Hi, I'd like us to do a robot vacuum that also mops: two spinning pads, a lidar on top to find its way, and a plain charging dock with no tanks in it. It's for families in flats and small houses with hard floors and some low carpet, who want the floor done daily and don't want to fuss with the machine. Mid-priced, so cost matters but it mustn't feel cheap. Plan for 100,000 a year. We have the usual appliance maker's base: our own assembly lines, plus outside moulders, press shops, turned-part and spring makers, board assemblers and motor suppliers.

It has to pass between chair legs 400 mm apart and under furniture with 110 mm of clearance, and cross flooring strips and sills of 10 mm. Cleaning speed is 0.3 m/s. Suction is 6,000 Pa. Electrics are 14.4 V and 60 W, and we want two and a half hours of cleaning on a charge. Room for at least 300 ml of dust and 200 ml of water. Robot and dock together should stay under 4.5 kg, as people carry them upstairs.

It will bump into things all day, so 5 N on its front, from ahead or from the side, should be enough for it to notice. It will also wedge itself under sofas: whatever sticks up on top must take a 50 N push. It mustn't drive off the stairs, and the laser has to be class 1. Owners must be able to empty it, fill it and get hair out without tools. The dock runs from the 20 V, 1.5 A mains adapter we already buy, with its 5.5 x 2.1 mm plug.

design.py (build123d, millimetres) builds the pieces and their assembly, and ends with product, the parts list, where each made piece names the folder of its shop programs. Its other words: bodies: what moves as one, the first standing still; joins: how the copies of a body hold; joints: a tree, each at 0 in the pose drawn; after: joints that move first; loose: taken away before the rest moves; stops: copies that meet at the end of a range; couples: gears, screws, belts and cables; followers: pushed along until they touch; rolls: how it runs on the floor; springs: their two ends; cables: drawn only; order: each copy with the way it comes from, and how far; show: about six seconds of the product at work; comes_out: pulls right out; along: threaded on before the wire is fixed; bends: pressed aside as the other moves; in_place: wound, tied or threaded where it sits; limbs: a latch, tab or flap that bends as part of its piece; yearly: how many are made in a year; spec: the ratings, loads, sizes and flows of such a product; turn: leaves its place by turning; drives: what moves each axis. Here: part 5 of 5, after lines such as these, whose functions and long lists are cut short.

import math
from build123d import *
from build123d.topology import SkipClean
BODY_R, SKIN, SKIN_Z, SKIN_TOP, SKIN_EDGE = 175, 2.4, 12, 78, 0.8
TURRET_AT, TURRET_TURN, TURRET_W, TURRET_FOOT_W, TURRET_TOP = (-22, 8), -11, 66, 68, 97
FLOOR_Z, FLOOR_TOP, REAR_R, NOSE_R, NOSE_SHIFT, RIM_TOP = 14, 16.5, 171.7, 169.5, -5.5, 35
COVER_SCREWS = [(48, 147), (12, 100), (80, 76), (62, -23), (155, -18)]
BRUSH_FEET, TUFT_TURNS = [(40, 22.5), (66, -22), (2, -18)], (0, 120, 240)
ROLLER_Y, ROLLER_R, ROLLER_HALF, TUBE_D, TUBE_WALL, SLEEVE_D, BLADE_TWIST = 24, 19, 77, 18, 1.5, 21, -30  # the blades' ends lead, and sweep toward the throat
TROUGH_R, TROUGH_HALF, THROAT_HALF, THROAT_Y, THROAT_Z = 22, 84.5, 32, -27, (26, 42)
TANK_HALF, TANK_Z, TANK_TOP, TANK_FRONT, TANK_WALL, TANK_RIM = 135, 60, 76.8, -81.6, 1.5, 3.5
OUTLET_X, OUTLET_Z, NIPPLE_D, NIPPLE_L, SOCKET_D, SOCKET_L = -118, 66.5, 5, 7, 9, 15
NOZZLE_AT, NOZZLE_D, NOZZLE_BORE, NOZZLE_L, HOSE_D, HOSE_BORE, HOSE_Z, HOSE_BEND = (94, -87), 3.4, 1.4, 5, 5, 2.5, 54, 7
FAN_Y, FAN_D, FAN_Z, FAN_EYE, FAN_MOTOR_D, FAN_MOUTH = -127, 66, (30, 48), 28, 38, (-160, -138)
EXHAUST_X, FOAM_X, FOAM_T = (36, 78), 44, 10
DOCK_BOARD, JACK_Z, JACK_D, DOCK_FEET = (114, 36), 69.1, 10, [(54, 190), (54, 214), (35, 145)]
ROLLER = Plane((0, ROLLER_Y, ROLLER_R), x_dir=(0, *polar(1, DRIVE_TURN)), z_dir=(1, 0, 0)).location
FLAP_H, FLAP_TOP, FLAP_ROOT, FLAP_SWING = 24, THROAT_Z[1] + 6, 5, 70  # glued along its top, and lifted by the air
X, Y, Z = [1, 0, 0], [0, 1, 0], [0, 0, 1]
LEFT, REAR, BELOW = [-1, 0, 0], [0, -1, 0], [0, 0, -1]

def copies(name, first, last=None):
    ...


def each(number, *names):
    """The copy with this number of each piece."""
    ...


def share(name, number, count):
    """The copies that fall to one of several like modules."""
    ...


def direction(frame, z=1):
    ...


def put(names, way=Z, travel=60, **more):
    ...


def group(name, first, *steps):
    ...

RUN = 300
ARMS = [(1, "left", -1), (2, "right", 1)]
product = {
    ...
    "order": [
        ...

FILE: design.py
        group("roller drive", "Drive case-1", put("Bush-3", X), put("Gear pin-7", X), put(each(1, "Roller motor", "Roller motor rotor"), LEFT),
              put(copies("Motor screw", 7, 8), X), put("Roller gear-1", X), put("Idler-1", X), put("Motor pulley-1", X), put("Roller belt-1", X),
              put("Drive cover-1", X), put(copies("Drive cover screw", 1, 3), X)),
        group("cradle", "Cradle-1", put("@roller drive", X), put(copies("Drive case screw", 1, 2), X)),
        group("roller", "Roller tube-1", put("Roller sleeve-1", X, 170), *[put(f"Bristle strip-{n}", direction(ROLLER * Rot(0, 0, turn + 60 + BLADE_TWIST / 2) * Rot(0, 90, 0)))
                                                                            for n, turn in enumerate(TUFT_TURNS, 1)],
              put("Roller drive end-1", X), put("Roller idle end-1", LEFT), put(each(7, "Bearing inner ring", "Bearing outer ring"), LEFT)),
        group("lidar rotor", "Lidar rotor-1", put("Coupler rotor-1"), put("Ranger-1"), put(copies("Ranger screw", 1, 2)), put("Lidar head-1")),
        group("lidar", "Lidar base-1", put("Coupler stator-1"), put(each(1, "Lidar bearing inner ring", "Lidar bearing outer ring")),
              put(each(1, "Lidar motor", "Lidar motor rotor"), BELOW), put(copies("Lidar motor screw", 1, 2)), put("Lidar pulley-1"), put("@lidar rotor"),
              {"put": ["Lidar belt-1"], "in_place": "threaded"}, put("Turret guard-1"), put(copies("Guard screw", 1, 4)), put("Turret cap-1")),
        group("top frame", "Top frame-1", put(copies("Lid magnet", 1, 4)), put("Keypad-1", BELOW), put("Button cap-1"), put("Key board-1", BELOW),
              put(copies("Key board screw", 1, 2), BELOW), put("@lidar", BELOW), put(copies("Lidar screw", 1, 3), BELOW), put("Tank socket-1", Y)),
        group("main board", "Main board-1", put(each(3, "Switch", "Switch lever")), put(each(4, "Switch", "Switch lever"))),
        group("bumper", "Bumper-1", put("Bumper window-1", Y), put("Bumper strip-1", BELOW)),
        group("fan duct", "Fan duct-1", put("Intake gasket-1", Y)),
        group("bin lid", "Bin lid-1", put("Lid gasket-1", BELOW)),
        group("bin", "Bin-1", put("Bin flap-1"), put("Bin magnet-1", BELOW), put("Filter-1"), put("Filter screen-1"), put("@bin lid"), put("Hinge pin-1", REAR), put("Hinge pin-2", Y)),
        group("roller guard", "Roller guard-1", put("Scraper-1", BELOW)),
        group("tank", "Tank-1", put("Tank latch-1", BELOW), put("Latch spring-1", BELOW), put("Tank floor-1", BELOW), put("Tank plug-1"), put("Outlet valve-1", Y)),
        group("top plate", "Top plate-1", put(copies("Keeper", 1, 4), BELOW)),
        group("dock tower", "Dock shell-1", put("Dock window-1", Y, 10)),
        group("dock", "Dock base-1", put(copies("Dock contact", 1, 2)), put(copies("Contact screw", 1, 2)), put("@dock tower", Z, 90), put("Dock board-1"), put("Dock cap-1"),
              put(copies("Dock screw", 1, 2), BELOW, 80), put(copies("Dock foot", 1, 2 * len(DOCK_FEET)), BELOW)),
        {"put": ["Chassis-1"]},
        put(copies("Charging stud", 1, 2), BELOW), put(copies("Cliff sensor", 1, 6)), put("Speaker-1"), put("Bin sensor-1"), put("Battery pad-1", BELOW),
        put("@caster", BELOW), put("Caster clip-1", LEFT, 15), put("Bumper leaf spring-1"), put("Leaf screw-1"),
        *[step for n, name, _ in ARMS for step in (
            put(f"@{name} arm", Z, 80), put(f"{name.title()} hood-1"), put(each(n, "Switch", "Switch lever")), put(f"Wheel spring-{n}"),
            put(f"@{name} mop drive"), put(share("Mop case screw", n, 3), BELOW))],
        put(copies("Hood screw", 1, 6)), put("@brush drive"), put(copies("Brush case screw", 1, 3)),
        put("@fan duct"), put(copies("Duct screw", 1, 2), BELOW), put("Fan seat-1"), put(each(1, "Fan housing", "Fan impeller")), put("Silencer-1"),
        put("Fan holder-1"), put(copies("Holder screw", 1, 4)), put("Pump-1"), put(copies("Pump screw", 1, 2), BELOW),
        *[{"put": [f"{name} hose-1"], "in_place": "threaded"} for name in ("Left", "Right")],
        put("@cradle", BELOW, 80), {"put": ["Throat gasket-1"], "path": [[0, -15, 0], [0, 0, 70]]},
        put("@main board"), put(copies("Board screw", 1, 4)),
        put("@top frame"), put(copies("Frame screw", 1, 8), BELOW, 70), {"put": ["Feed hose-1"], "in_place": "threaded"},
        put("Rear shell-1", REAR, 180), put(copies("Shell screw", 1, 5), BELOW),
        put("@bumper", Y, 180), put("Battery-1", BELOW),
        put("Bottom cover-1", BELOW), put(copies("Cover screw", 1, 2 * len(COVER_SCREWS)), BELOW),
        {"put": ["@roller"], "turn": {"at": [TROUGH_HALF, ROLLER_Y, ROLLER_R], "axis": REAR, "angle": 4}, "path": [[-8, 0, 0], [0, 0, -50]]},
        put("@roller guard", BELOW), put("@side brush", BELOW), put("@left mop", BELOW), put("@right mop", BELOW),
        put("@bin", Z, 70), put("@tank", REAR, 100, turn={"at": [0, TANK_FRONT, TANK_Z], "axis": LEFT, "angle": 0.95}), put("@top plate"), put("@dock", Y, 80),
    ],
    "show": [
        {"move": {"lidar": 360, "fan": 720}, "seconds": 1},
        {"move": {"roll": -RUN, "dock": RUN, "lidar": 1080, "fan": 2160, "roller": -1440, "side brush": 540, "left mop": 540, "right mop": -540}, "seconds": 2.5},
        {"move": {"roll": 0, "dock": 0, "lidar": 1800, "fan": 3600, "roller": -2880, "side brush": 1080, "left mop": 1080, "right mop": -1080}, "seconds": 2.5},
    ],
    # The air goes on through the silencer's open foam to the grille, and the right nozzle is fed like the left one
    "spec": {"size": [2 * BODY_R, None, TURRET_TOP], "grams": 3830, "volts": 14.4, "watts": 60, "run_hours": 2.5,
             "loads": [{"on": "Turret guard-1", "newtons": 50, "way": REAR, "at": [*TURRET_AT, TURRET_TOP - 3]}],
             "flows": [{"of": "water", "bar": 0.1, "in": [OUTLET_X, TANK_FRONT - 10, OUTLET_Z], "out": [-NOZZLE_AT[0], NOZZLE_AT[1], FLOOR_Z + 1], "bore": 1},
                       {"of": "air", "bar": 0.06, "in": [0, THROAT_Y + 8, THROAT_Z[1] - 6], "out": [FOAM_X - 2, sum(FAN_MOUTH) / 2, sum(FAN_Z) / 2], "open": {"bin flap": FLAP_SWING}}]},
}
